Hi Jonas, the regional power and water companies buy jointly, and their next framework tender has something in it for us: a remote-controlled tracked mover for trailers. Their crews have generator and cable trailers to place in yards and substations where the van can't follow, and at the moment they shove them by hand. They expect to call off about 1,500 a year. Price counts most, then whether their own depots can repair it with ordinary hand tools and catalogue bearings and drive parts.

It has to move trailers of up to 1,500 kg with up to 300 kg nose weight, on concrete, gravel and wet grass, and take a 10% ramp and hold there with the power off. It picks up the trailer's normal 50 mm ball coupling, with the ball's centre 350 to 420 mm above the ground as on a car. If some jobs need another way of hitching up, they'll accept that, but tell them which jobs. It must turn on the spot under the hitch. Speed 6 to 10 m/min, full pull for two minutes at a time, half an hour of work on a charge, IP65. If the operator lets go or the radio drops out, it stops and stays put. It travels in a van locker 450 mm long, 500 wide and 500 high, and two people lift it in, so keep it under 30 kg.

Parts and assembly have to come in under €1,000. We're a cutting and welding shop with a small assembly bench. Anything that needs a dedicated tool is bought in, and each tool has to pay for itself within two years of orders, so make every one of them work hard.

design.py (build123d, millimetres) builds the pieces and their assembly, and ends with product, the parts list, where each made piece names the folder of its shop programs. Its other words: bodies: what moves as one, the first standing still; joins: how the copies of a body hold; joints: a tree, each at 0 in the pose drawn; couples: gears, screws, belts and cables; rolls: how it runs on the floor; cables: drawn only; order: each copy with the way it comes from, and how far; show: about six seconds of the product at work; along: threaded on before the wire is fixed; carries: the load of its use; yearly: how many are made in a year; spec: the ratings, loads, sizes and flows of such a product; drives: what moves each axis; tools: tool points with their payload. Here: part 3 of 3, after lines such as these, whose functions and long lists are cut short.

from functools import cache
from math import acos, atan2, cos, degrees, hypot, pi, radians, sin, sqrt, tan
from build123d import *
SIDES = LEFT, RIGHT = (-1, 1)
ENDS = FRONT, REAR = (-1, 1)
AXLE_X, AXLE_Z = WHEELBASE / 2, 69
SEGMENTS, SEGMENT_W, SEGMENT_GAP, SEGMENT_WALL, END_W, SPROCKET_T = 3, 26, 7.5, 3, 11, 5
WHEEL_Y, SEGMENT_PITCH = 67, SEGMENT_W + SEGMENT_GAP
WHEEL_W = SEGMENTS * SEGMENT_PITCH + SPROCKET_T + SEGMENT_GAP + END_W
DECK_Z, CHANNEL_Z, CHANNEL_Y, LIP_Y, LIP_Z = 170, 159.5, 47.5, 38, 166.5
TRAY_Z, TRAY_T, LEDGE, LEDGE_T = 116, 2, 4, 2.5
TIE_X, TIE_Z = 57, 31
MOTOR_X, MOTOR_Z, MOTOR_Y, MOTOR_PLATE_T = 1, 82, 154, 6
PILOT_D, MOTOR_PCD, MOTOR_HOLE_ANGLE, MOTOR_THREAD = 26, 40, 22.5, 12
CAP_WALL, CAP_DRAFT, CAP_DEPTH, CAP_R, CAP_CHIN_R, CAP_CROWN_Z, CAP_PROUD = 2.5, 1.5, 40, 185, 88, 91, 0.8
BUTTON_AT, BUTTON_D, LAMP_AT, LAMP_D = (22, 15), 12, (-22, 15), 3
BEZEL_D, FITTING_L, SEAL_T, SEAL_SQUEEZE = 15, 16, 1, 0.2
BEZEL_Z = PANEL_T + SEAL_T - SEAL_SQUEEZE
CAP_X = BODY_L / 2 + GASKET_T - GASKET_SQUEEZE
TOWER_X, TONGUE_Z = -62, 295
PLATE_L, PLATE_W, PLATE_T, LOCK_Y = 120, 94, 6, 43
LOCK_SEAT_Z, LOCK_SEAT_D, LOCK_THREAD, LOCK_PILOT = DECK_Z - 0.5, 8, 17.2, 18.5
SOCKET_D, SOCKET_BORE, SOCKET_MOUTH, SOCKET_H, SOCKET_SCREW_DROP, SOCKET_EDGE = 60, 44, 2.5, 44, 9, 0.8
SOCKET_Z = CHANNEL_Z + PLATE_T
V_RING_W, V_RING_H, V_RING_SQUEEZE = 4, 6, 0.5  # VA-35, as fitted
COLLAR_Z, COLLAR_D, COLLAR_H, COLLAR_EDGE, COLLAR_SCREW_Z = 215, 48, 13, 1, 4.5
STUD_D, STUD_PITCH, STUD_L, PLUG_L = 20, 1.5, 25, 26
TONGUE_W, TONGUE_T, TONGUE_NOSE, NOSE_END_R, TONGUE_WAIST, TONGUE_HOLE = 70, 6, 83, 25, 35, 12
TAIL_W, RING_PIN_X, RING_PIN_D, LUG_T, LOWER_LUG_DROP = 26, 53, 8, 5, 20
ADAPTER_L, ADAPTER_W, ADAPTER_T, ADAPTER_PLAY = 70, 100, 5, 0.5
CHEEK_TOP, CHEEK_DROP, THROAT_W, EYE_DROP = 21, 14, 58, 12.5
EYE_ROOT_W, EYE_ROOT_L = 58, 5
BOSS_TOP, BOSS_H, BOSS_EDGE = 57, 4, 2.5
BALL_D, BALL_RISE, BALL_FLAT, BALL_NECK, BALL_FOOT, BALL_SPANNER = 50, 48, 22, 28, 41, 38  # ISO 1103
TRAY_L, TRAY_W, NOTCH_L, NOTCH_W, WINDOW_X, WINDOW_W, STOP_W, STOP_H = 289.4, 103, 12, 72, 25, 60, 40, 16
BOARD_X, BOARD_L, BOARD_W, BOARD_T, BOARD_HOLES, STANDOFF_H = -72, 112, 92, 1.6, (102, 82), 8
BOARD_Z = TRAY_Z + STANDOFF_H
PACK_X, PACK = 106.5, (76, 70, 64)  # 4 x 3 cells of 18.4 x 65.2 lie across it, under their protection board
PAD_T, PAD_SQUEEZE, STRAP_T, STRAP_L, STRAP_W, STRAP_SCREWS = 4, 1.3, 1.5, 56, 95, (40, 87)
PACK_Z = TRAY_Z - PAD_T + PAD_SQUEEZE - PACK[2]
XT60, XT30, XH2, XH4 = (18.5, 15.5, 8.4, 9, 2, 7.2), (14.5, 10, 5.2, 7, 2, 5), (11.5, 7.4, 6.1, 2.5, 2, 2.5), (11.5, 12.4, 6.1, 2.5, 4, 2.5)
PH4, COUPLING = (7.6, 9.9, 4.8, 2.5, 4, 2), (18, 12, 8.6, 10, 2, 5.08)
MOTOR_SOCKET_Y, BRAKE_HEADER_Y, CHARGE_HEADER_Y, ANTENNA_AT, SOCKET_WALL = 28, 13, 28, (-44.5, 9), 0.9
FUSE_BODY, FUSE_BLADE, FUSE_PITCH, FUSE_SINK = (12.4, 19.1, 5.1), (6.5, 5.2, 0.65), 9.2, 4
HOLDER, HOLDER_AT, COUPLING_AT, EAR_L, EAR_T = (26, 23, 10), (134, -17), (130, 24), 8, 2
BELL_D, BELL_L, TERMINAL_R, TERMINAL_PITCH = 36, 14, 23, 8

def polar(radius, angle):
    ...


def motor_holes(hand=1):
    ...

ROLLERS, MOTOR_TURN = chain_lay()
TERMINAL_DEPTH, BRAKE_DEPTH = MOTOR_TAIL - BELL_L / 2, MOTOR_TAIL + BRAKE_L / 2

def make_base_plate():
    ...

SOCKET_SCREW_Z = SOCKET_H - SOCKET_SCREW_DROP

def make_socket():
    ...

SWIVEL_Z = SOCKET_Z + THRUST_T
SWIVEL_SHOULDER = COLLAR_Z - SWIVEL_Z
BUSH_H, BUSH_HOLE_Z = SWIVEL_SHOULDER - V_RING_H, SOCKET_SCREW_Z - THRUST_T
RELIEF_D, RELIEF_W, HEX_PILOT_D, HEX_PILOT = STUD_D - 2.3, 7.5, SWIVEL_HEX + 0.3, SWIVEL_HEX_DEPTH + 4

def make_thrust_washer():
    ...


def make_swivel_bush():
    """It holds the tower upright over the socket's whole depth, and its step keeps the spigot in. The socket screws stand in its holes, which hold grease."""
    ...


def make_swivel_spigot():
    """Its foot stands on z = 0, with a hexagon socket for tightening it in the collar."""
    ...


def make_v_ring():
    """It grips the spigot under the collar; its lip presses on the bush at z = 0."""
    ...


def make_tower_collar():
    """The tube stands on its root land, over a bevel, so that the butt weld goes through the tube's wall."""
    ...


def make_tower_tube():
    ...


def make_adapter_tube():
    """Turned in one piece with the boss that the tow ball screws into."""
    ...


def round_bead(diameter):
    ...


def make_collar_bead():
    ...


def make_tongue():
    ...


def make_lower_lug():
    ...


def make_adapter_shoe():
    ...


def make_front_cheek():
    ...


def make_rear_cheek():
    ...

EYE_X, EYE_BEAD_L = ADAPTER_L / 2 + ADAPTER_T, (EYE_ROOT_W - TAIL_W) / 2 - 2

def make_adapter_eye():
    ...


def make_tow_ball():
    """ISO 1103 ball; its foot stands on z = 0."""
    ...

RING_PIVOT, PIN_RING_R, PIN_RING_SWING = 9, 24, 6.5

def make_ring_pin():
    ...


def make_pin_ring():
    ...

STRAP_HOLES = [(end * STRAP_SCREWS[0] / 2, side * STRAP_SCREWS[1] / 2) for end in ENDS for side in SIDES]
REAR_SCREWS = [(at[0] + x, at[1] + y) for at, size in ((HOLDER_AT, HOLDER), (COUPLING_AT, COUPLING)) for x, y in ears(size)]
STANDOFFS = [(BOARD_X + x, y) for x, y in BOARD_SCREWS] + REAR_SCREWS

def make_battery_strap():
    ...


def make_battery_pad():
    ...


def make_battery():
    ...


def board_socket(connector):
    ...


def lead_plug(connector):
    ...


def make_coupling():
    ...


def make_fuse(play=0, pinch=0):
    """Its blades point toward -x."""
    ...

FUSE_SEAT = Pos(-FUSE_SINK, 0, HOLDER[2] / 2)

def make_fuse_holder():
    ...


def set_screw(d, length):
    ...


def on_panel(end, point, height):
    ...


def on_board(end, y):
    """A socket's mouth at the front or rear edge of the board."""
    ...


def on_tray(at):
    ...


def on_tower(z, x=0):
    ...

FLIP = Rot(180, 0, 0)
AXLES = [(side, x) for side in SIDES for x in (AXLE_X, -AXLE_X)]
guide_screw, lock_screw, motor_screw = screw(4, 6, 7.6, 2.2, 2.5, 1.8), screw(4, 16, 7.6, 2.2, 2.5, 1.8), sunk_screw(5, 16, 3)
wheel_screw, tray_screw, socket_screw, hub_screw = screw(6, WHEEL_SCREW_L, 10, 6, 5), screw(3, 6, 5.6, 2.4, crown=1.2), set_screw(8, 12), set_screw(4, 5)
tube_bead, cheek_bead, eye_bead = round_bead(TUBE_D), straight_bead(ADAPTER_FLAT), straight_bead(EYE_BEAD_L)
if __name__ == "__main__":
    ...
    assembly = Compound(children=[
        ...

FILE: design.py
        *[on_board(FRONT, side * MOTOR_SOCKET_Y) * board_socket(XT30) for side in SIDES],  # Motor socket
        *[on_board(FRONT, side * MOTOR_SOCKET_Y) * lead_plug(XT30) for side in SIDES],  # Motor plug
        *[on_board(FRONT, side * BRAKE_HEADER_Y) * board_socket(PH4) for side in SIDES],  # Brake header
        *[on_board(FRONT, side * BRAKE_HEADER_Y) * lead_plug(PH4) for side in SIDES],  # Brake plug
        on_board(REAR, CHARGE_HEADER_Y) * board_socket(XH2),  # Charge header-1
        on_board(REAR, CHARGE_HEADER_Y) * lead_plug(XH2),  # Charge plug-1
        on_board(FRONT, 0) * board_socket(XH4),  # Panel header-1
        on_board(FRONT, 0) * lead_plug(XH4),  # Panel plug-1
        on_tray(HOLDER_AT) * make_fuse_holder(),  # Fuse holder-1
        on_tray(HOLDER_AT) * FUSE_SEAT * make_fuse(),  # Fuse-1
        on_tray(COUPLING_AT) * make_coupling(),  # Coupling socket-1
        on_tray(COUPLING_AT) * lead_plug(COUPLING),  # Coupling plug-1
        *[on_tray(at) * Pos(0, 0, EAR_T) * tray_screw for at in REAR_SCREWS],  # Holder screw
        Pos(PACK_X, 0, TRAY_Z) * FLIP * make_battery_pad(),  # Battery pad-1
        Pos(PACK_X, 0, PACK_Z) * make_battery(),  # Battery-1
        Pos(PACK_X, 0, TRAY_Z) * FLIP * make_battery_strap(),  # Battery strap-1
        *[Pos(PACK_X + x, y, TRAY_Z - STRAP_T) * FLIP * tray_screw for x, y in STRAP_HOLES],  # Strap screw
        Pos(TOWER_X, 0, CHANNEL_Z) * make_base_plate(),  # Base plate-1
        *[Pos(TOWER_X, side * LOCK_Y, LOCK_SEAT_Z) * lock_screw for side in SIDES],  # Lock screw
        on_tower(SOCKET_Z) * make_socket(),  # Socket-1
        on_tower(SOCKET_Z) * round_bead(SOCKET_D),  # Socket bead-1
        on_tower(SOCKET_Z) * make_thrust_washer(),  # Thrust washer-1
        *[on_tower(SOCKET_Z + SOCKET_SCREW_Z) * Rot(0, 0, 90 * k) * Pos(SOCKET_D / 2, 0) * Rot(0, 90, 0) * socket_screw for k in range(4)],  # Socket screw
        on_tower(SWIVEL_Z) * make_swivel_bush(),  # Swivel bush-1
        on_tower(SWIVEL_Z) * make_swivel_spigot(),  # Swivel spigot-1
        on_tower(COLLAR_Z - V_RING_H) * make_v_ring(),  # V-ring-1
        on_tower(COLLAR_Z) * make_tower_collar(),  # Tower collar-1
        on_tower(COLLAR_Z) * make_collar_bead(),  # Collar bead-1
        on_tower(COLLAR_Z + COLLAR_SCREW_Z) * Pos(0, RELIEF_D / 2 + 12) * Rot(-90, 0, 0) * set_screw(5, 12),  # Collar screw-1
        on_tower(COLLAR_Z + COLLAR_H) * make_tower_tube(),  # Tower tube-1
        on_tower(TONGUE_Z - TONGUE_T) * make_tongue(),  # Tongue-1
        on_tower(TONGUE_Z - LOWER_LUG_DROP) * make_lower_lug(),  # Lower lug-1
        on_tower(TONGUE_Z) * make_adapter_shoe(),  # Adapter shoe-1
        on_tower(TONGUE_Z, -ADAPTER_L / 2 - ADAPTER_T) * Plane.YZ.location * make_front_cheek(),  # Front cheek-1
        on_tower(TONGUE_Z, ADAPTER_L / 2) * Plane.YZ.location * make_rear_cheek(),  # Rear cheek-1
        on_tower(TONGUE_Z - EYE_DROP) * make_adapter_eye(),  # Adapter eye-1
        on_tower(TONGUE_Z + ADAPTER_T) * make_adapter_tube(),  # Adapter tube-1
        *[place * tube_bead for place in (on_tower(TONGUE_Z - TONGUE_T) * FLIP, on_tower(TONGUE_Z + ADAPTER_T))],  # Tube bead

        *[on_tower(TONGUE_Z + ADAPTER_T, end * ADAPTER_L / 2) * Rot(0, 0, 90 + 90 * end) * cheek_bead for end in ENDS],  # Cheek bead
        *[on_tower(TONGUE_Z - EYE_DROP + LUG_T, EYE_X) * Pos(0, side * (EYE_ROOT_W - EYE_BEAD_L) / 2) * eye_bead for side in SIDES],  # Eye bead
        on_tower(TONGUE_Z + BOSS_TOP) * make_tow_ball(),  # Tow ball-1
        on_tower(TONGUE_Z, RING_PIN_X) * make_ring_pin(),  # Ring pin-1
        on_tower(TONGUE_Z + RING_PIVOT, RING_PIN_X) * Rot(0, -PIN_RING_SWING, 0) * make_pin_ring(),  # Pin ring-1
    ])


def made(material, finish):
    return {"material": material, "finish": finish}


def thread(male, d, pitch, start, end):
    return {"male": male, "d": d, "pitch": pitch, "from": list(start), "to": list(end)}


def copies(name, *numbers):
    return [f"{name}-{n}" for n in numbers]


def share(name, k, each):
    """The copies that belong to the k-th side, end or wheel."""
    return copies(name, *range(k * each + 1, (k + 1) * each + 1))


def put(names, way=None, travel=0, **more):
    return {"put": [names] if isinstance(names, str) else names, **({"from": list(way), "travel": travel} if way else {}), **more}


def group(name, *steps):
    return {"group": name, "steps": list(steps)}


S235, S355, STAINLESS = "mild steel S235", "structural steel S355", "stainless steel 420"
ZINC, YELLOW_ZINC, GLOSS = "zinc steel", "#c9bd8a zinc steel", "#0e0e10 plastic"
GEARMOTOR = ("DC gear motor 14.8 V 150 W (S2, 3 min), planetary 107:1, 55 rpm, 25 Nm (34 peak), sealed case and output, "
             "with spring-applied brake 0.35 Nm 6 W and thermal switch 120 C")
BEARING, BRIDGE_BEARING = "deep-groove ball bearing 6904-2RS", "deep-groove ball bearing 6805-2RS"
WELD_METAL = {"bought": "MAG filler wire ISO 14341-A G3Si1, as laid", "material": "steel", "finish": ZINC}
RING_PIN = "linch pin 8 x 44 with spring ring"

PIECES = {
    "Body": made("aluminium 6063-T6", "aluminium"),
    "End cap": made("ASA", "#18181a plastic"),
    "Cap gasket": made("foam", "black foam"),  # closed-cell EPDM
    "Front panel": made("PC", "#c4c6c8 plastic"),
    "Rear panel": made("PC", "#c4c6c8 plastic"),
    "Belt": made("rubber NR", "black rubber"),
    "Wheel hub": made("acetal (POM)", "white plastic"),
    "Wheel segment": made("acetal (POM)", "white plastic"),
    "Wheel end": made("acetal (POM)", "white plastic"),
    "Idler ring": made("aluminium 5052-H32", "aluminium"),
    "Flange disc": made(S355, "blackened steel"),
    "Axle": made("hardened shaft steel", "blackened steel"),  # its stainless grade X46Cr13
    "Axle ring": made(S235, ZINC),
    "Track frame": made("aluminium 6063-T6", "aluminium"),
    "Outer arm": made(S355, YELLOW_ZINC),
    "Inner arm": made(S355, YELLOW_ZINC),
    "Track core": made("aluminium 6063-T6", "aluminium"),
    "Tension crank": made("steel C45", ZINC),
    "Arm spacer": made("free-cutting steel 11SMnPb30", ZINC),
    "Cross bar": made("free-cutting steel 11SMnPb30", ZINC),
    "Nut strip": made(S235, ZINC),
    "Wear shoe": made("HDPE", "black plastic"),
    "Motor plate": made("aluminium 6061-T6", "aluminium"),
    "Wheel sprocket": made("steel C45", ZINC),
    "Motor sprocket": made("steel C45", ZINC),
    "Bearing bridge": made("aluminium 6061-T6", "aluminium"),
    "Bridge spacer": made(S355, ZINC),
    "Guide tab": made(STAINLESS, "polished steel"),
    "Inner guide": made(STAINLESS, "polished steel"),
    "Side cover": made("ASA", GLOSS),
    "Base plate": made(S355, ZINC),
    "Socket": made(S355, ZINC),
    "Thrust washer": made("phosphor bronze", "bronze"),
    "Swivel bush": made("phosphor bronze", "bronze"),
    "Swivel spigot": made("alloy steel 42CrMo4", "blackened steel") | {"threads": [thread(True, STUD_D, STUD_PITCH, (0, 0, SWIVEL_SHOULDER + RELIEF_W), (0, 0, SWIVEL_SHOULDER + STUD_L))]},
    "Tower collar": made(S355, ZINC) | {"threads": [thread(False, STUD_D, STUD_PITCH, (0, 0, 0), (0, 0, PLUG_L))]},
    "Tower tube": made(S235, ZINC),
    "Tongue": made(S355, ZINC),
    "Lower lug": made(S235, ZINC),
    "Adapter shoe": made(S235, ZINC),
    "Front cheek": made(S355, ZINC),
    "Rear cheek": made(S355, ZINC),
    "Adapter eye": made(S235, ZINC),
    "Adapter tube": made(S235, ZINC),
    "Tray": made("aluminium 5052-H32", "aluminium"),
    "Battery strap": made("aluminium 5052-H32", "aluminium"),
    "Battery pad": made("foam", "black foam"),
    "Control board": made("FR4", "green plastic"),
}
for name, piece in PIECES.items():
    piece["folder"] = name.lower().replace(" ", "_")

BOUGHT = {
    "Gearmotor": {"bought": GEARMOTOR, "material": "steel", "finish": "zinc steel", "grams": 1690,
                  "threads": [thread(False, 5, 0.8, (*at, 0), (*at, -MOTOR_THREAD)) for at in motor_holes()]},
    "Gearmotor shaft": {"bought": GEARMOTOR, "material": "steel", "finish": "steel", "grams": 63},
    "Key": {"bought": "parallel key DIN 6885 A 5 x 5 x 28", "material": "steel", "finish": "steel"},
    "Chain": {"bought": "roller chain ISO 606 06B-1, 48 links with connecting link", "material": "steel", "finish": "blackened steel", "grams": 185},
    "Belt cord": {"bought": "endless polyester cord sleeve 838 x 132 x 1.75 with nylon facing, dipped for bonding", "material": "fabric", "finish": "#2c2a28 fabric", "grams": 190},
    "Bearing outer ring": {"bought": BEARING, "material": "steel", "finish": "steel", "grams": 25},
    "Bearing inner ring": {"bought": BEARING, "material": "steel", "finish": "steel", "grams": 12},
    "Bridge bearing outer ring": {"bought": BRIDGE_BEARING, "material": "steel", "finish": "steel", "grams": 14},
    "Bridge bearing inner ring": {"bought": BRIDGE_BEARING, "material": "steel", "finish": "steel", "grams": 8},
    "Circlip": {"bought": "circlip DIN 471 20 x 1.2", "material": "spring steel", "finish": "blackened steel", "flexible": True},
    "O-ring": {"bought": "ORING 20x2", "material": "rubber NBR", "finish": "black rubber"},
    "V-ring": {"bought": "V-ring seal VA-35", "material": "rubber NBR", "finish": "black rubber"},
    **{f"{seam} bead": WELD_METAL for seam in ("Socket", "Collar", "Tube", "Cheek", "Eye")},
    "Heat pad": {"bought": "soft thermal gap pad 30 x 30 x 6.5, 3 W/mK", "material": "silicone", "finish": "grey rubber", "grams": 17},
    "Grommet": {"bought": "sealing grommet 50 x 54 x 4", "material": "rubber EPDM", "finish": "black rubber"},
    "Tow ball": {"bought": "tow ball ISO 1103 50 mm, M20 x 1.5 shank", "material": "steel", "finish": "chrome",
                 "threads": [thread(True, STUD_D, STUD_PITCH, (0, 0, 0), (0, 0, -STUD_L))]},
    "Ring pin": {"bought": RING_PIN, "material": "steel", "finish": "brass"},
    "Pin ring": {"bought": RING_PIN, "material": "spring steel", "finish": "brass", "flexible": True},
    "Battery": {"bought": "lithium-ion battery pack 4S3P 14.8 V 9 Ah 40 A, with protection board and thermistor", "material": "PVC", "finish": "blue plastic", "grams": 650},
    "Power button": {"bought": "flat latching push button switch 12 mm IP67 24 V 2 A", "material": "PC", "finish": "#d4d6d8 plastic", "grams": 5,
                     "threads": [thread(True, BUTTON_D, 0.75, (0, 0, 0), (0, 0, -10))]},
    "Charge socket": {"bought": "DC charging socket 5.5 x 2.1 IP67 24 V 5 A, 12 mm", "material": "PA6", "finish": "black plastic", "grams": 6,
                      "threads": [thread(True, BUTTON_D, 0.75, (0, 0, 0), (0, 0, -10))]},
    "Panel nut": {"bought": "panel nut M12 x 0.75", "material": "brass", "finish": "nickel", "threads": [thread(False, BUTTON_D, 0.75, (0, 0, 0), (0, 0, -2.5))]},
    "Panel seal": {"bought": "sealing washer 12 x 15 x 1", "material": "silicone", "finish": "#d4d6d8 rubber"},
    "Lamp": {"bought": "LED 3", "finish": "green plastic"},
    "Battery socket": {"bought": "board connector AMASS XT60PW-M, 45 A", "material": "PA6", "finish": "yellow plastic", "grams": 4},
    "Battery plug": {"bought": "lead connector AMASS XT60-F, 45 A", "material": "PA6", "finish": "yellow plastic", "grams": 4},
    "Motor socket": {"bought": "board connector AMASS XT30PW-M, 20 A", "material": "PA6", "finish": "yellow plastic", "grams": 1.4},
    "Motor plug": {"bought": "lead connector AMASS XT30U-F, 20 A", "material": "PA6", "finish": "yellow plastic", "grams": 1},
    "Brake header": {"bought": "board connector JST S4B-PH-K-S, 2 A", "material": "PA6", "finish": "white plastic"},
    "Brake plug": {"bought": "lead connector JST PHR-4 with crimp contacts", "material": "PA6", "finish": "white plastic"},
    "Fuse holder": {"bought": "screw-down blade fuse holder 32 V 40 A", "material": "PA6", "finish": "black plastic", "grams": 12},
    "Fuse": {"bought": "blade fuse ISO 8820-3 type C 32 V 30 A", "material": "PA6", "finish": "green plastic", "grams": 1.4},
    "Coupling socket": {"bought": "screw-down plug-in terminal block, 2 poles at 5.08, 12 A", "material": "PA6", "finish": "green plastic", "grams": 4},
    "Coupling plug": {"bought": "keyed terminal plug, 2 poles at 5.08, 12 A", "material": "PA6", "finish": "green plastic", "grams": 3},
    "Charge header": {"bought": "board connector JST S2B-XH-A, 3 A", "material": "PA6", "finish": "white plastic"},
    "Charge plug": {"bought": "lead connector JST XHP-2 with crimp contacts", "material": "PA6", "finish": "white plastic"},
    "Panel header": {"bought": "board connector JST S4B-XH-A, 3 A", "material": "PA6", "finish": "white plastic"},
    "Panel plug": {"bought": "lead connector JST XHP-4 with crimp contacts", "material": "PA6", "finish": "white plastic"},
    "Tie bolt": {"bought": "ISO4017 M6x150"},  # class 8.8, 6 Nm
    "Tie washer": {"bought": "ISO7089 M6"},
    "Arm bolt": {"bought": "ISO4017 M8x160"},  # class 10.9, 28 Nm
    "Arm washer": {"bought": "ISO7089 M8"},
    "Cap screw": {"bought": "ISO4762 M4x16", "finish": ZINC},  # 0.3 Nm, as the cover screws
    "Cap washer": {"bought": "NYLON M4", "finish": "black plastic"},
    "Cover screw": {"bought": "ISO4762 M4x12", "finish": ZINC},
    "Tab screw": {"bought": "ISO4762 M4x8", "finish": "blackened steel"},
    "Guide screw": {"bought": "ISO7380 M4x6", "finish": ZINC},
    "Lock screw": {"bought": "ISO7380 M4x16", "finish": ZINC},
    "Motor screw": {"bought": "ISO10642 M5x16", "finish": ZINC},
    "Bridge screw": {"bought": "ISO4762 M6x35", "finish": ZINC},
    "Wheel screw": {"bought": "ISO4762 M6x120", "finish": ZINC},  # 1.2 Nm, about 1 kN: it clamps acetal
    "Axle screw": {"bought": "ISO10642 M8x20", "finish": ZINC},  # class 10.9, 22 Nm
    "Strip pin": {"bought": "ISO2338 4x12"},
    "Hub screw": {"bought": "ISO4026 M4x5", "finish": "blackened steel"},
    "Socket screw": {"bought": "ISO4026 M8x12", "finish": "blackened steel"},
    "Collar screw": {"bought": "ISO4026 M5x12", "finish": "blackened steel"},
    "Board screw": {"bought": "ISO7045 M3x6"},
    "Holder screw": {"bought": "ISO7045 M3x6"},
    "Strap screw": {"bought": "ISO7045 M3x6"},
    "Standoff": {"bought": "STANDOFF M3x8"},
    "Clinch nut": {"bought": "CLINCH M3"},
}

NAMES = "left", "right"
WHEELS = [f"{side} {kind}" for side in NAMES for kind in ("drive", "idler")]
TOWER = ["Swivel spigot", "V-ring", "Tower collar", "Collar screw", "Collar bead", "Tower tube", "Tongue", "Lower lug", "Adapter shoe", "Front cheek", "Rear cheek",
         "Adapter eye", "Adapter tube", "Tow ball", "Ring pin", "Pin ring"]
UP, DOWN, AHEAD, ASTERN = (0, 0, 1), (0, 0, -1), (-1, 0, 0), (1, 0, 0)


def opposite(way):
    return tuple(-v for v in way)


def wheel_waist(k):
    return share("Idler ring" if k % 2 else "Wheel sprocket", k // 2, 1)


def wheel_rims(k):
    return share("Wheel hub", k, 1) + share("Wheel segment", k, SEGMENTS - 1) + share("Wheel end", k, 1)


def wheel_copies(k):
    return wheel_rims(k) + wheel_waist(k) + share("Bearing outer ring", k, 2) + share("Flange disc", k, 1) + share("Wheel screw", k, 2)


def wheel_bearings(k):
    """The two mouldings that take a bearing, and its rings."""
    return zip((f"Wheel hub-{k + 1}", f"Wheel end-{k + 1}"), share("Bearing outer ring", k, 2), share("Bearing inner ring", k, 2))


def wheel_steps(k):
    """The first and last mouldings take their bearings; then all are stacked on their spigots and screwed to the disc."""
    out, inward = (0, AXLES[k][0], 0), (0, -AXLES[k][0], 0)
    names = f"{WHEELS[k]} hub", f"{WHEELS[k]} end"
    return [*[group(name, put(moulding), put([outer, inner], way, 20)) for name, (moulding, outer, inner), way in zip(names, wheel_bearings(k), (inward, out))],
            group(f"{WHEELS[k]} wheel", put(share("Flange disc", k, 1)), put(f"@{names[0]}", out, 10), *[put(name, out, 15) for name in wheel_rims(k)[1:-1]],
                  put(wheel_waist(k), out, 15), put(f"@{names[1]}", out, 15), put(share("Wheel screw", k, 2), out, 135))]


def track_steps(k):
    """With the body on its side, each piece drops onto a dowel, an axle or a rib. The belt slides on with both cranks turned back.
    The rear crank then tensions the chain and the front one the belt, and the arm bolts are tightened."""
    out, wheels = (0, SIDES[k], 0), (2 * k, 2 * k + 1)
    along, up = polar(1, MOTOR_TURN)
    one = lambda name: share(name, k, 1)
    rings = share("Axle ring", k, 4)
    return [
        group(f"{NAMES[k]} sprocket", put(one("Motor sprocket")), put(one("Bridge bearing outer ring") + one("Bridge bearing inner ring"), out, 15)),
        group(f"{NAMES[k]} motor unit", put(one("Gearmotor") + one("Gearmotor shaft")), put(one("Motor plate"), out, 40), put(share("Motor screw", k, 4), out, 20),
              put(one("Key"), path=[[3 * along, 0, 3 * up], [0, SIDES[k] * 35, 0]]), put(f"@{NAMES[k]} sprocket", out, 35), put(one("Hub screw"), (along, 0, up), 15),
              put(share("Bridge spacer", k, 2), out, 15), put(one("Bearing bridge"), out, 15), put(share("Bridge screw", k, 2), opposite(out), 45)),
        *[step for w in wheels for step in wheel_steps(w)],
        *[group(f"{WHEELS[w]} axle", put(share("Inner arm", w, 1)), put(share("Axle", w, 1), out, 10), put(share("Axle screw", w, 1), opposite(out), 25)) for w in wheels],
        group(f"{NAMES[k]} core", put(one("Track core")), put(one("Wear shoe"), out, 135)),
        group(f"{NAMES[k]} belt", put(one("Belt cord")), put(one("Belt"), out, 140)),  # the rubber is cured round the cord in its mould
        put(one("Nut strip"), AHEAD, 230), put(one("Strip pin"), out, 20), put(one("Grommet"), out, 15), put(share("O-ring", k, 2), out, 20),
        put(share("Inner guide", k, 2), out, 40), put(share("Guide screw", k, 4), out, 15),
        *[put(f"@{WHEELS[w]} axle", out, 20) for w in wheels], put(f"@{NAMES[k]} core", out, 150), put(f"@{NAMES[k]} motor unit", out, 160),
        put(share("Arm spacer", k, 2), out, 45), put(share("Tension crank", k, 2), out, 150), put(rings[::2], out, 150),
        *[put(f"@{WHEELS[w]} wheel", out, 150) for w in wheels], put(one("Chain"), in_place="opened"), put(rings[1::2], out, 25), put(one("Track frame"), out, 20),
        put(share("Outer arm", k, 2), out, 15), put(share("Tie washer", k, 3) + share("Arm washer", k, 2), out, 10),
        put(share("Tie bolt", k, 3) + share("Arm bolt", k, 2), out, 170), put(share("Circlip", k, 2), out, 10), put(f"@{NAMES[k]} belt", out, 150),
        put(share("Guide tab", k, 2), out, 15), put(share("Tab screw", k, 4), out, 15), put(one("Side cover"), out, 20), put(share("Cover screw", k, 4), out, 20)]


def cap_steps(k, panel, fitting, *lamp):
    out, face = (ENDS[k], 0, 0), tuple(Plane(on_panel(ENDS[k], (0, 0), 0)).z_dir)
    return [group(f"cap {k + 1}", put(share("End cap", k, 1)), put(panel, face, 15), put(share("Panel seal", k, 1), face, 10), put(fitting, face, 25),
                  put(share("Panel nut", k, 1), opposite(face), 40), *[put(name, opposite(face), 40) for name in lamp]),
            put(share("Cap gasket", k, 1), out, 10), put(f"@cap {k + 1}", out, 20), put(share("Cap washer", k, 4), out, 35), put(share("Cap screw", k, 4), out, 45)]


def bead(*names):
    """A weld is laid where it lies."""
    return put(list(names), in_place="poured")


PLUGS = {"Battery socket-1": "Battery plug-1", "Charge header-1": "Charge plug-1", "Motor socket-1": "Motor plug-1", "Motor socket-2": "Motor plug-2",
         "Brake header-1": "Brake plug-1", "Brake header-2": "Brake plug-2", "Panel header-1": "Panel plug-1"}
BENCH_PLUGS, FRONT_PLUGS = list(PLUGS.values())[:2], list(PLUGS.values())[2:]
ORDER = [
    put("Body-1"), put(share("Cross bar", 0, 2), (0, LEFT, 0), 135),
    *track_steps(0), *track_steps(1),
    # The plate is pressed flat again after welding.
    group("tower base", put("Base plate-1"), put("Socket-1", UP, 10), bead("Socket bead-1")),
    put("@tower base", AHEAD, 160), put(copies("Lock screw", 1, 2), UP, 25),
    group("controller", put("Control board-1"), put(list(PLUGS), UP, 10)),
    group("drawer", put("Tray-1"), put(share("Standoff", 0, len(STANDOFFS)), DOWN, 15), put(share("Clinch nut", 0, 4), UP, 10), put(share("Heat pad", 0, 2), UP, 10),
          put("@controller", UP, 10), put(share("Board screw", 0, 4), UP, 15), put(["Fuse holder-1", "Coupling socket-1"], UP, 10), put(share("Holder screw", 0, 4), UP, 20),
          put(BENCH_PLUGS, ASTERN, 15), put("Battery pad-1", DOWN, 20), put("Battery-1", DOWN, 20), put("Battery strap-1", DOWN, 75), put(share("Strap screw", 0, 4), DOWN, 75)),
    # The fuse goes in last, so that all is plugged while it is dead.
    put("@drawer", ASTERN, 300), put(FRONT_PLUGS, AHEAD, 30), *cap_steps(0, "Front panel-1", "Power button-1", "Lamp-1"),
    put("Coupling plug-1", ASTERN, 25), put("Fuse-1", ASTERN, 25), *cap_steps(1, "Rear panel-1", "Charge socket-1"),
    group("tower top", put("Tower tube-1"), put("Tower collar-1", DOWN, 15), bead("Collar bead-1"), put("Tongue-1", UP, 10), bead("Tube bead-1"), put("Lower lug-1", ASTERN, 15),
          put("V-ring-1", DOWN, 10), put("Swivel bush-1", DOWN, 15), put("Swivel spigot-1", DOWN, 75), put("Collar screw-1", (0, RIGHT, 0), 20)),
    put("Thrust washer-1", UP, 50), put("@tower top", UP, 50),
    *[put(f"Socket screw-{k + 1}", (*polar(1, 90 * k), 0), 15) for k in range(4)],
    group("adapter", put("Adapter shoe-1"), put("Adapter tube-1", UP, 10), bead("Tube bead-2"), put("Front cheek-1", AHEAD, 10), put("Rear cheek-1", ASTERN, 10),
          bead(*share("Cheek bead", 0, 2)), put("Adapter eye-1", ASTERN, 10), bead(*share("Eye bead", 0, 2)), put("Tow ball-1", UP, 30)),
    put("@adapter", ASTERN, 115), put(["Ring pin-1", "Pin ring-1"], UP, 55),
]

# MAG: a butt weld at the collar, and fillet welds elsewhere
SEAMS = {"Socket bead-1": ("Socket-1", "Base plate-1"), "Collar bead-1": ("Tower collar-1", "Tower tube-1"), "Tube bead-1": ("Tongue-1", "Tower tube-1"),
         "Tube bead-2": ("Adapter tube-1", "Adapter shoe-1"), "Cheek bead-1": ("Front cheek-1", "Adapter shoe-1"), "Cheek bead-2": ("Rear cheek-1", "Adapter shoe-1"),
         "Eye bead-1": ("Adapter eye-1", "Rear cheek-1"), "Eye bead-2": ("Adapter eye-1", "Rear cheek-1")}
WELDS = [*dict.fromkeys(SEAMS.values()), *[(name, pair[0]) for name, pair in SEAMS.items()],
         ("Lower lug-1", "Tower tube-1")]


def waypoint(place, point, way):
    frame = Plane(place)
    return frame.from_local_coords(point), frame.from_local_coords(way) - frame.origin


def into_plug(end, y, connector, pole):
    """Where a lead enters the back of a plug; poles count from the left."""
    _, _, height, grip, poles, pitch = connector
    return waypoint(on_board(end, y), (grip, end * (pole - (poles - 1) / 2) * pitch, height / 2), AHEAD)


def from_panel(end, point, depth, offset):
    """Where a wire leaves the back of a part in an end panel."""
    return waypoint(on_panel(end, point, -depth), (offset, 0, 0), DOWN)


def lead(d, colour, *way):
    return {"d": d, "finish": f"{colour} rubber", "through": [["chassis", list(Vector(point)), list(Vector(heading))] for point, heading in way]}


def from_battery(y, way):
    """Out of the pack's front face, up through the tray's window, and level again toward way."""
    x, turn, top = PACK_X - PACK[0] / 2, 14, BOARD_Z + BOARD_T + XT60[2] / 2
    low = TRAY_Z - STOP_H - 6
    return ((x, y, low), AHEAD), ((x - 8, y, low), AHEAD), ((x - 8 - turn, y, low + turn), UP), ((x - 8 - turn, y, top - turn), UP), ((x - 8 + (way[0] - 1) * turn, y, top), way)


def battery_leads():
    """The live lead passes through the fuse on its way to the board."""
    feed, tap = (waypoint(on_tray(HOLDER_AT), (-HOLDER[0], way * FUSE_PITCH / 2, HOLDER[2] / 2), heading) for way, heading in ((-1, ASTERN), (1, AHEAD)))
    live, earth = (into_plug(REAR, 0, XT60, pole) for pole in (0, 1))
    return [lead(4.5, "red", *from_battery(feed[0].Y, ASTERN), feed), lead(4.5, "red", tap, live), lead(4.5, "black", *from_battery(earth[0].Y, AHEAD), earth)]


def motor_lead(side, outer, colour):
    """Over the cross bar, forward under the tray and up round its front end."""
    end, loop = into_plug(FRONT, side * MOTOR_SOCKET_Y, XT30, (side > 0) == outer), 13.5
    x, y, z = end[0]
    start = (MOTOR_X - TERMINAL_R, side * (MOTOR_Y - TERMINAL_DEPTH), MOTOR_Z + (outer - 0.5) * TERMINAL_PITCH)
    return lead(3.6, colour, (start, AHEAD), ((-TIE_X - 10, side * (18 + 2 * outer), start[2] + 15), (-1, side * 0.15, 0.3)), ((x + 15, y, z - 2 * loop), AHEAD),
                ((x, y, z - 2 * loop), AHEAD), ((x - loop, y, z - loop), UP), end)


def brake_cable(side):
    """Four cores, for the brake and the thermal switch; it takes the same way as the motor's leads."""
    end, loop = into_plug(FRONT, side * BRAKE_HEADER_Y, PH4, 1.5), 13.5
    x, y, z = end[0]
    return lead(3.6, "grey", ((MOTOR_X - TERMINAL_R, side * (MOTOR_Y - BRAKE_DEPTH), MOTOR_Z), AHEAD), ((-TIE_X - 10, side * 10, MOTOR_Z + 9), (-1, 0, 0.25)),
                ((x + 15, y, z - 2 * loop), AHEAD), ((x, y, z - 2 * loop), AHEAD), ((x - loop, y, z - loop), UP), end)


def service_loop(end, y0, y1, depth):
    """Slack that hangs in an end cap, so that the cap can be drawn off and a plug reached."""
    x = end * (CAP_X + depth)
    return ((x, y0, LOOP_Z + 22), DOWN), ((x, (y0 + y1) / 2, LOOP_Z), (0, y1 - y0, 0)), ((x, y1, LOOP_Z + 22), UP)


def at_coupling(x, pole):
    return waypoint(on_tray(COUPLING_AT), (x, (pole - 0.5) * COUPLING[5], COUPLING[2] / 2), AHEAD)


def cap_wire(pole, colour):
    """From the charging socket to the coupling's plug."""
    end, depth = at_coupling(COUPLING[3], pole), 5 + 2 * pole
    start = from_panel(REAR, BUTTON_AT, FITTING_L - BEZEL_Z, 4 * pole - 2)
    return lead(1.4, colour, start, *service_loop(REAR, start[0].Y, 39 + 2 * pole, depth), ((CAP_X + depth, end[0].Y + 12, end[0].Z - 12), (0, -1, 1)), end)


def charge_wire(pole, colour):
    """From the coupling along the tray to the board."""
    return lead(1.4, colour, at_coupling(-COUPLING[0], pole), into_plug(REAR, CHARGE_HEADER_Y, XH2, pole))


def panel_wire(colour, start, pole, depth):
    end = into_plug(FRONT, 0, XH4, pole)
    return lead(1.2, colour, start, *service_loop(FRONT, start[0].Y, end[0].Y, depth), ((-CAP_X - depth, end[0].Y, end[0].Z - 12), UP),
                ((10 - CAP_X - depth, end[0].Y, end[0].Z), ASTERN), end)


def button_wire(pole, colour):
    return panel_wire(colour, from_panel(FRONT, BUTTON_AT, FITTING_L - BEZEL_Z, 2 - 4 * pole), pole, 6 + 2 * pole)


def lamp_wire(pole, colour):
    return panel_wire(colour, from_panel(FRONT, LAMP_AT, CAP_WALL + 5, 1 - 2 * pole), 2 + pole, 12 + 2 * pole)


LOOP_Z, ANTENNA_X = 70, BOARD_X + ANTENNA_AT[0]
ANTENNA = lead(1.2, "white", ((ANTENNA_X, ANTENNA_AT[1], BOARD_Z + BOARD_T), UP), ((ANTENNA_X - 12, ANTENNA_AT[1], 137), AHEAD), ((-158, 0, 137), AHEAD), ((-167, 0, 146), UP),
               ((-167, 0, 152), UP))

product = {
    "name": "Tracked trailer mover with ball adapter",
    "yearly": 1500,
    "pieces": PIECES | BOUGHT,
    "bodies": {"chassis": ["Body-1"],
               **{f"{name} wheel": wheel_copies(k) for k, name in enumerate(WHEELS)},
               **{f"{name} motor shaft": [f"{piece}-{k + 1}" for piece in ("Gearmotor shaft", "Key", "Motor sprocket", "Hub screw", "Bridge bearing inner ring")]
                  for k, name in enumerate(NAMES)},
               "tower": [f"{piece}-1" for piece in TOWER] + [name for seam in ("Tube", "Cheek", "Eye") for name in share(f"{seam} bead", 0, 2)]},
    "joins": [*[[a, b, "weld"] for a, b in WELDS],
              *[[outer, moulding, "press"] for k in range(4) for moulding, outer, _ in wheel_bearings(k)],
              *[[fastener, "Tray-1", "press"] for fastener in share("Standoff", 0, len(STANDOFFS)) + share("Clinch nut", 0, 4)],
              *[[f"Circlip-{n}", f"Axle-{n}", "snap"] for n in (1, 2, 3, 4)],
              *[[f"Strip pin-{n}", f"Nut strip-{n}", "press"] for n in (1, 2)],
              ["Ring pin-1", "Tongue-1", "rests"],  # it hangs by its head, and its ring, sprung shut round the tail, keeps it from coming out
              *[[f"Bridge bearing inner ring-{n}", f"Motor sprocket-{n}", "press"] for n in (1, 2)],
              *[join for socket, plug in PLUGS.items() for join in ([socket, "Control board-1", "solder"], [plug, socket, "press"])],
              ["Coupling plug-1", "Coupling socket-1", "press"], ["Fuse-1", "Fuse holder-1", "press"],
              # Thread locker. The other machine screws take its medium grade too, but aren't listed
              *[[screw, "Socket-1", "glue"] for screw in share("Socket screw", 0, 4)],
              *[[f"Hub screw-{n}", f"Motor sprocket-{n}", "glue"] for n in (1, 2)],
              *[[f"Axle screw-{n}", f"Axle-{n}", "glue"] for n in (1, 2, 3, 4)],
              *[[screw, f"Flange disc-{k + 1}", "glue"] for k in range(4) for screw in share("Wheel screw", k, 2)],
              ["Swivel spigot-1", "Tower collar-1", "glue"], ["Tow ball-1", "Adapter tube-1", "glue"],  # at 250 and 170 Nm
              *[[f"Belt-{n}", f"Belt cord-{n}", "overmould"] for n in (1, 2)],
              *[[pad, "Tray-1", "glue"] for pad in share("Heat pad", 0, 2)],  # self-adhesive, as panels and battery pad
              ["Front panel-1", "End cap-1", "glue"], ["Rear panel-1", "End cap-2", "glue"], ["Lamp-1", "End cap-1", "glue"], ["Battery pad-1", "Tray-1", "glue"]],
    "joints": [*[{"name": name, "type": "hinge", "on": "chassis", "moves": f"{name} wheel", "at": [x, side * (WHEEL_Y + WHEEL_W / 2), AXLE_Z], "axis": [0, -1, 0]}
                 for name, (side, x) in zip(WHEELS, AXLES)],
               *[{"name": f"{name} motor", "type": "hinge", "on": "chassis", "moves": f"{name} motor shaft", "at": [MOTOR_X, side * MOTOR_Y, MOTOR_Z], "axis": [0, -1, 0]}
                 for name, side in zip(NAMES, SIDES)],
               {"name": "swivel", "type": "hinge", "on": "chassis", "moves": "tower", "at": [TOWER_X, 0, SWIVEL_Z + BUSH_H / 2], "axis": list(UP)}],
    "couples": [*[{"follows": f"{name} idler", "drive": f"{name} drive", "between": [f"Wheel end-{2 * k + 2}", f"Wheel end-{2 * k + 1}"], "belt": f"Belt cord-{k + 1}"}
                  for k, name in enumerate(NAMES)],
                *[{"follows": f"{name} motor", "drive": f"{name} drive", "between": [f"Motor sprocket-{k + 1}", f"Wheel sprocket-{k + 1}"], "belt": f"Chain-{k + 1}"}
                  for k, name in enumerate(NAMES)]],
    # 25 Nm at the gearbox, doubled by the chain, makes both tracks pull 1.8 kN. Empty, 27 rpm on a 330 mm pitch circle is 9 m/min; the full pull slows it to 7.
    # Without current each brake holds 0.35 Nm x 214 = 75 Nm at its wheel; 1500 kg on a slope of 10% asks 39.
    "drives": [{"joint": f"{name} drive", "by": [f"Gearmotor-{k + 1}", f"Gearmotor shaft-{k + 1}"], "rated": 48, "peak": 65, "speed": 164, "brake": True}
               for k, name in enumerate(NAMES)],
    "tools": [{"on": "Tow ball-1", "at": list(on_tower(TONGUE_Z + BOSS_TOP + BALL_RISE).position), "payload_kg": 300}],
    "carries": [{"on": ["Tow ball-1"], "newtons": 2943}],
    # Rails: battery, 14.8 V, 30 A through the blade fuse at the rear opening; motor rail, 14.8 V, 26 A behind the main relay;
    # switched, 14.8 V, 1 A through a 2 A fuse and the latching button; logic, 3.3 V, 50 mA from an LM2936 on the switched rail;
    # charge, 16.8 V, 1 A from the rear socket through the coupling, a resettable fuse and a diode.
    # Each motor, 13 A: a MOSFET full bridge with a TC4426 driver and a 3 milliohm shunt, 2.5 mm2 leads, XT30 plug. Battery: 4 mm2 leads, XT60 plug.
    # Each brake, 0.4 A, and each motor's thermal switch: a four-core cable, PH plug; one MOSFET releases both brakes while a key of the handset is held.
    # Stop: the button and both thermal switches lie in series with the relay's coil and the brakes, so each cuts the drives and applies the brakes
    # whatever the controller does. The controller, under its watchdog, does the same on a lost signal, after three idle minutes, and when the
    # accelerometer on the board shows an end lifting by 3 degrees. Only this last stop is off while a switch, still to be worked out and not in
    # this model, shows the tongue in the frame bracket. The switched rail precharges the motor rail through 220 ohms before the relay closes.
    # Gap pads lead the bridges' heat into the tray, and the tray into the body. Button and lamp: four wires, XH plug.
    # Radio: RFM69 receiver, with a quarter-wave wire that ends in the nose of the front cap.
    "cables": [*battery_leads(), *[wire(pole, colour) for wire in (cap_wire, charge_wire, button_wire, lamp_wire) for pole, colour in enumerate(("red", "black"))],
               *[motor_lead(side, outer, colour) for side in SIDES for outer, colour in enumerate(("black", "red"))], *map(brake_cable, SIDES), ANTENNA],
    "order": ORDER,
    "rolls": {"along": list(AHEAD), "wheels": [[f"{name} drive", *wheel_rims(2 * k)] for k, name in enumerate(NAMES)]},
    "show": [{"move": {"roll": 350}, "seconds": 2.3}, {"move": {"swivel": 180}, "seconds": 1.4}, {"move": {"roll": 0, "swivel": 0}, "seconds": 2.3}],
    # 190 W is the mean of a manoeuvre. The full pull passes through the tongue in a frame bracket. On the tow ball, under 300 kg, 1.2 kN astern lifts the front
    # and 550 N ahead lifts the rear (235 N under 100 kg); 1500 kg rolls on firm level ground with 220 N.
    "spec": {"size": [390, 440, 425], "grams": 22800, "volts": 14.8, "watts": 190, "ip": 65, "run_hours": 0.5,
             "loads": [*[{"joint": f"{name} drive", "newton_metres": 48} for name in NAMES],
                       *[{"on": "Tongue-1", "newtons": 1830, "way": list(way)} for way in (ASTERN, AHEAD)],
                       *[{"on": "Tow ball-1", "newtons": pull, "way": list(way)} for pull, way in ((1200, ASTERN), (550, AHEAD))]]},
}
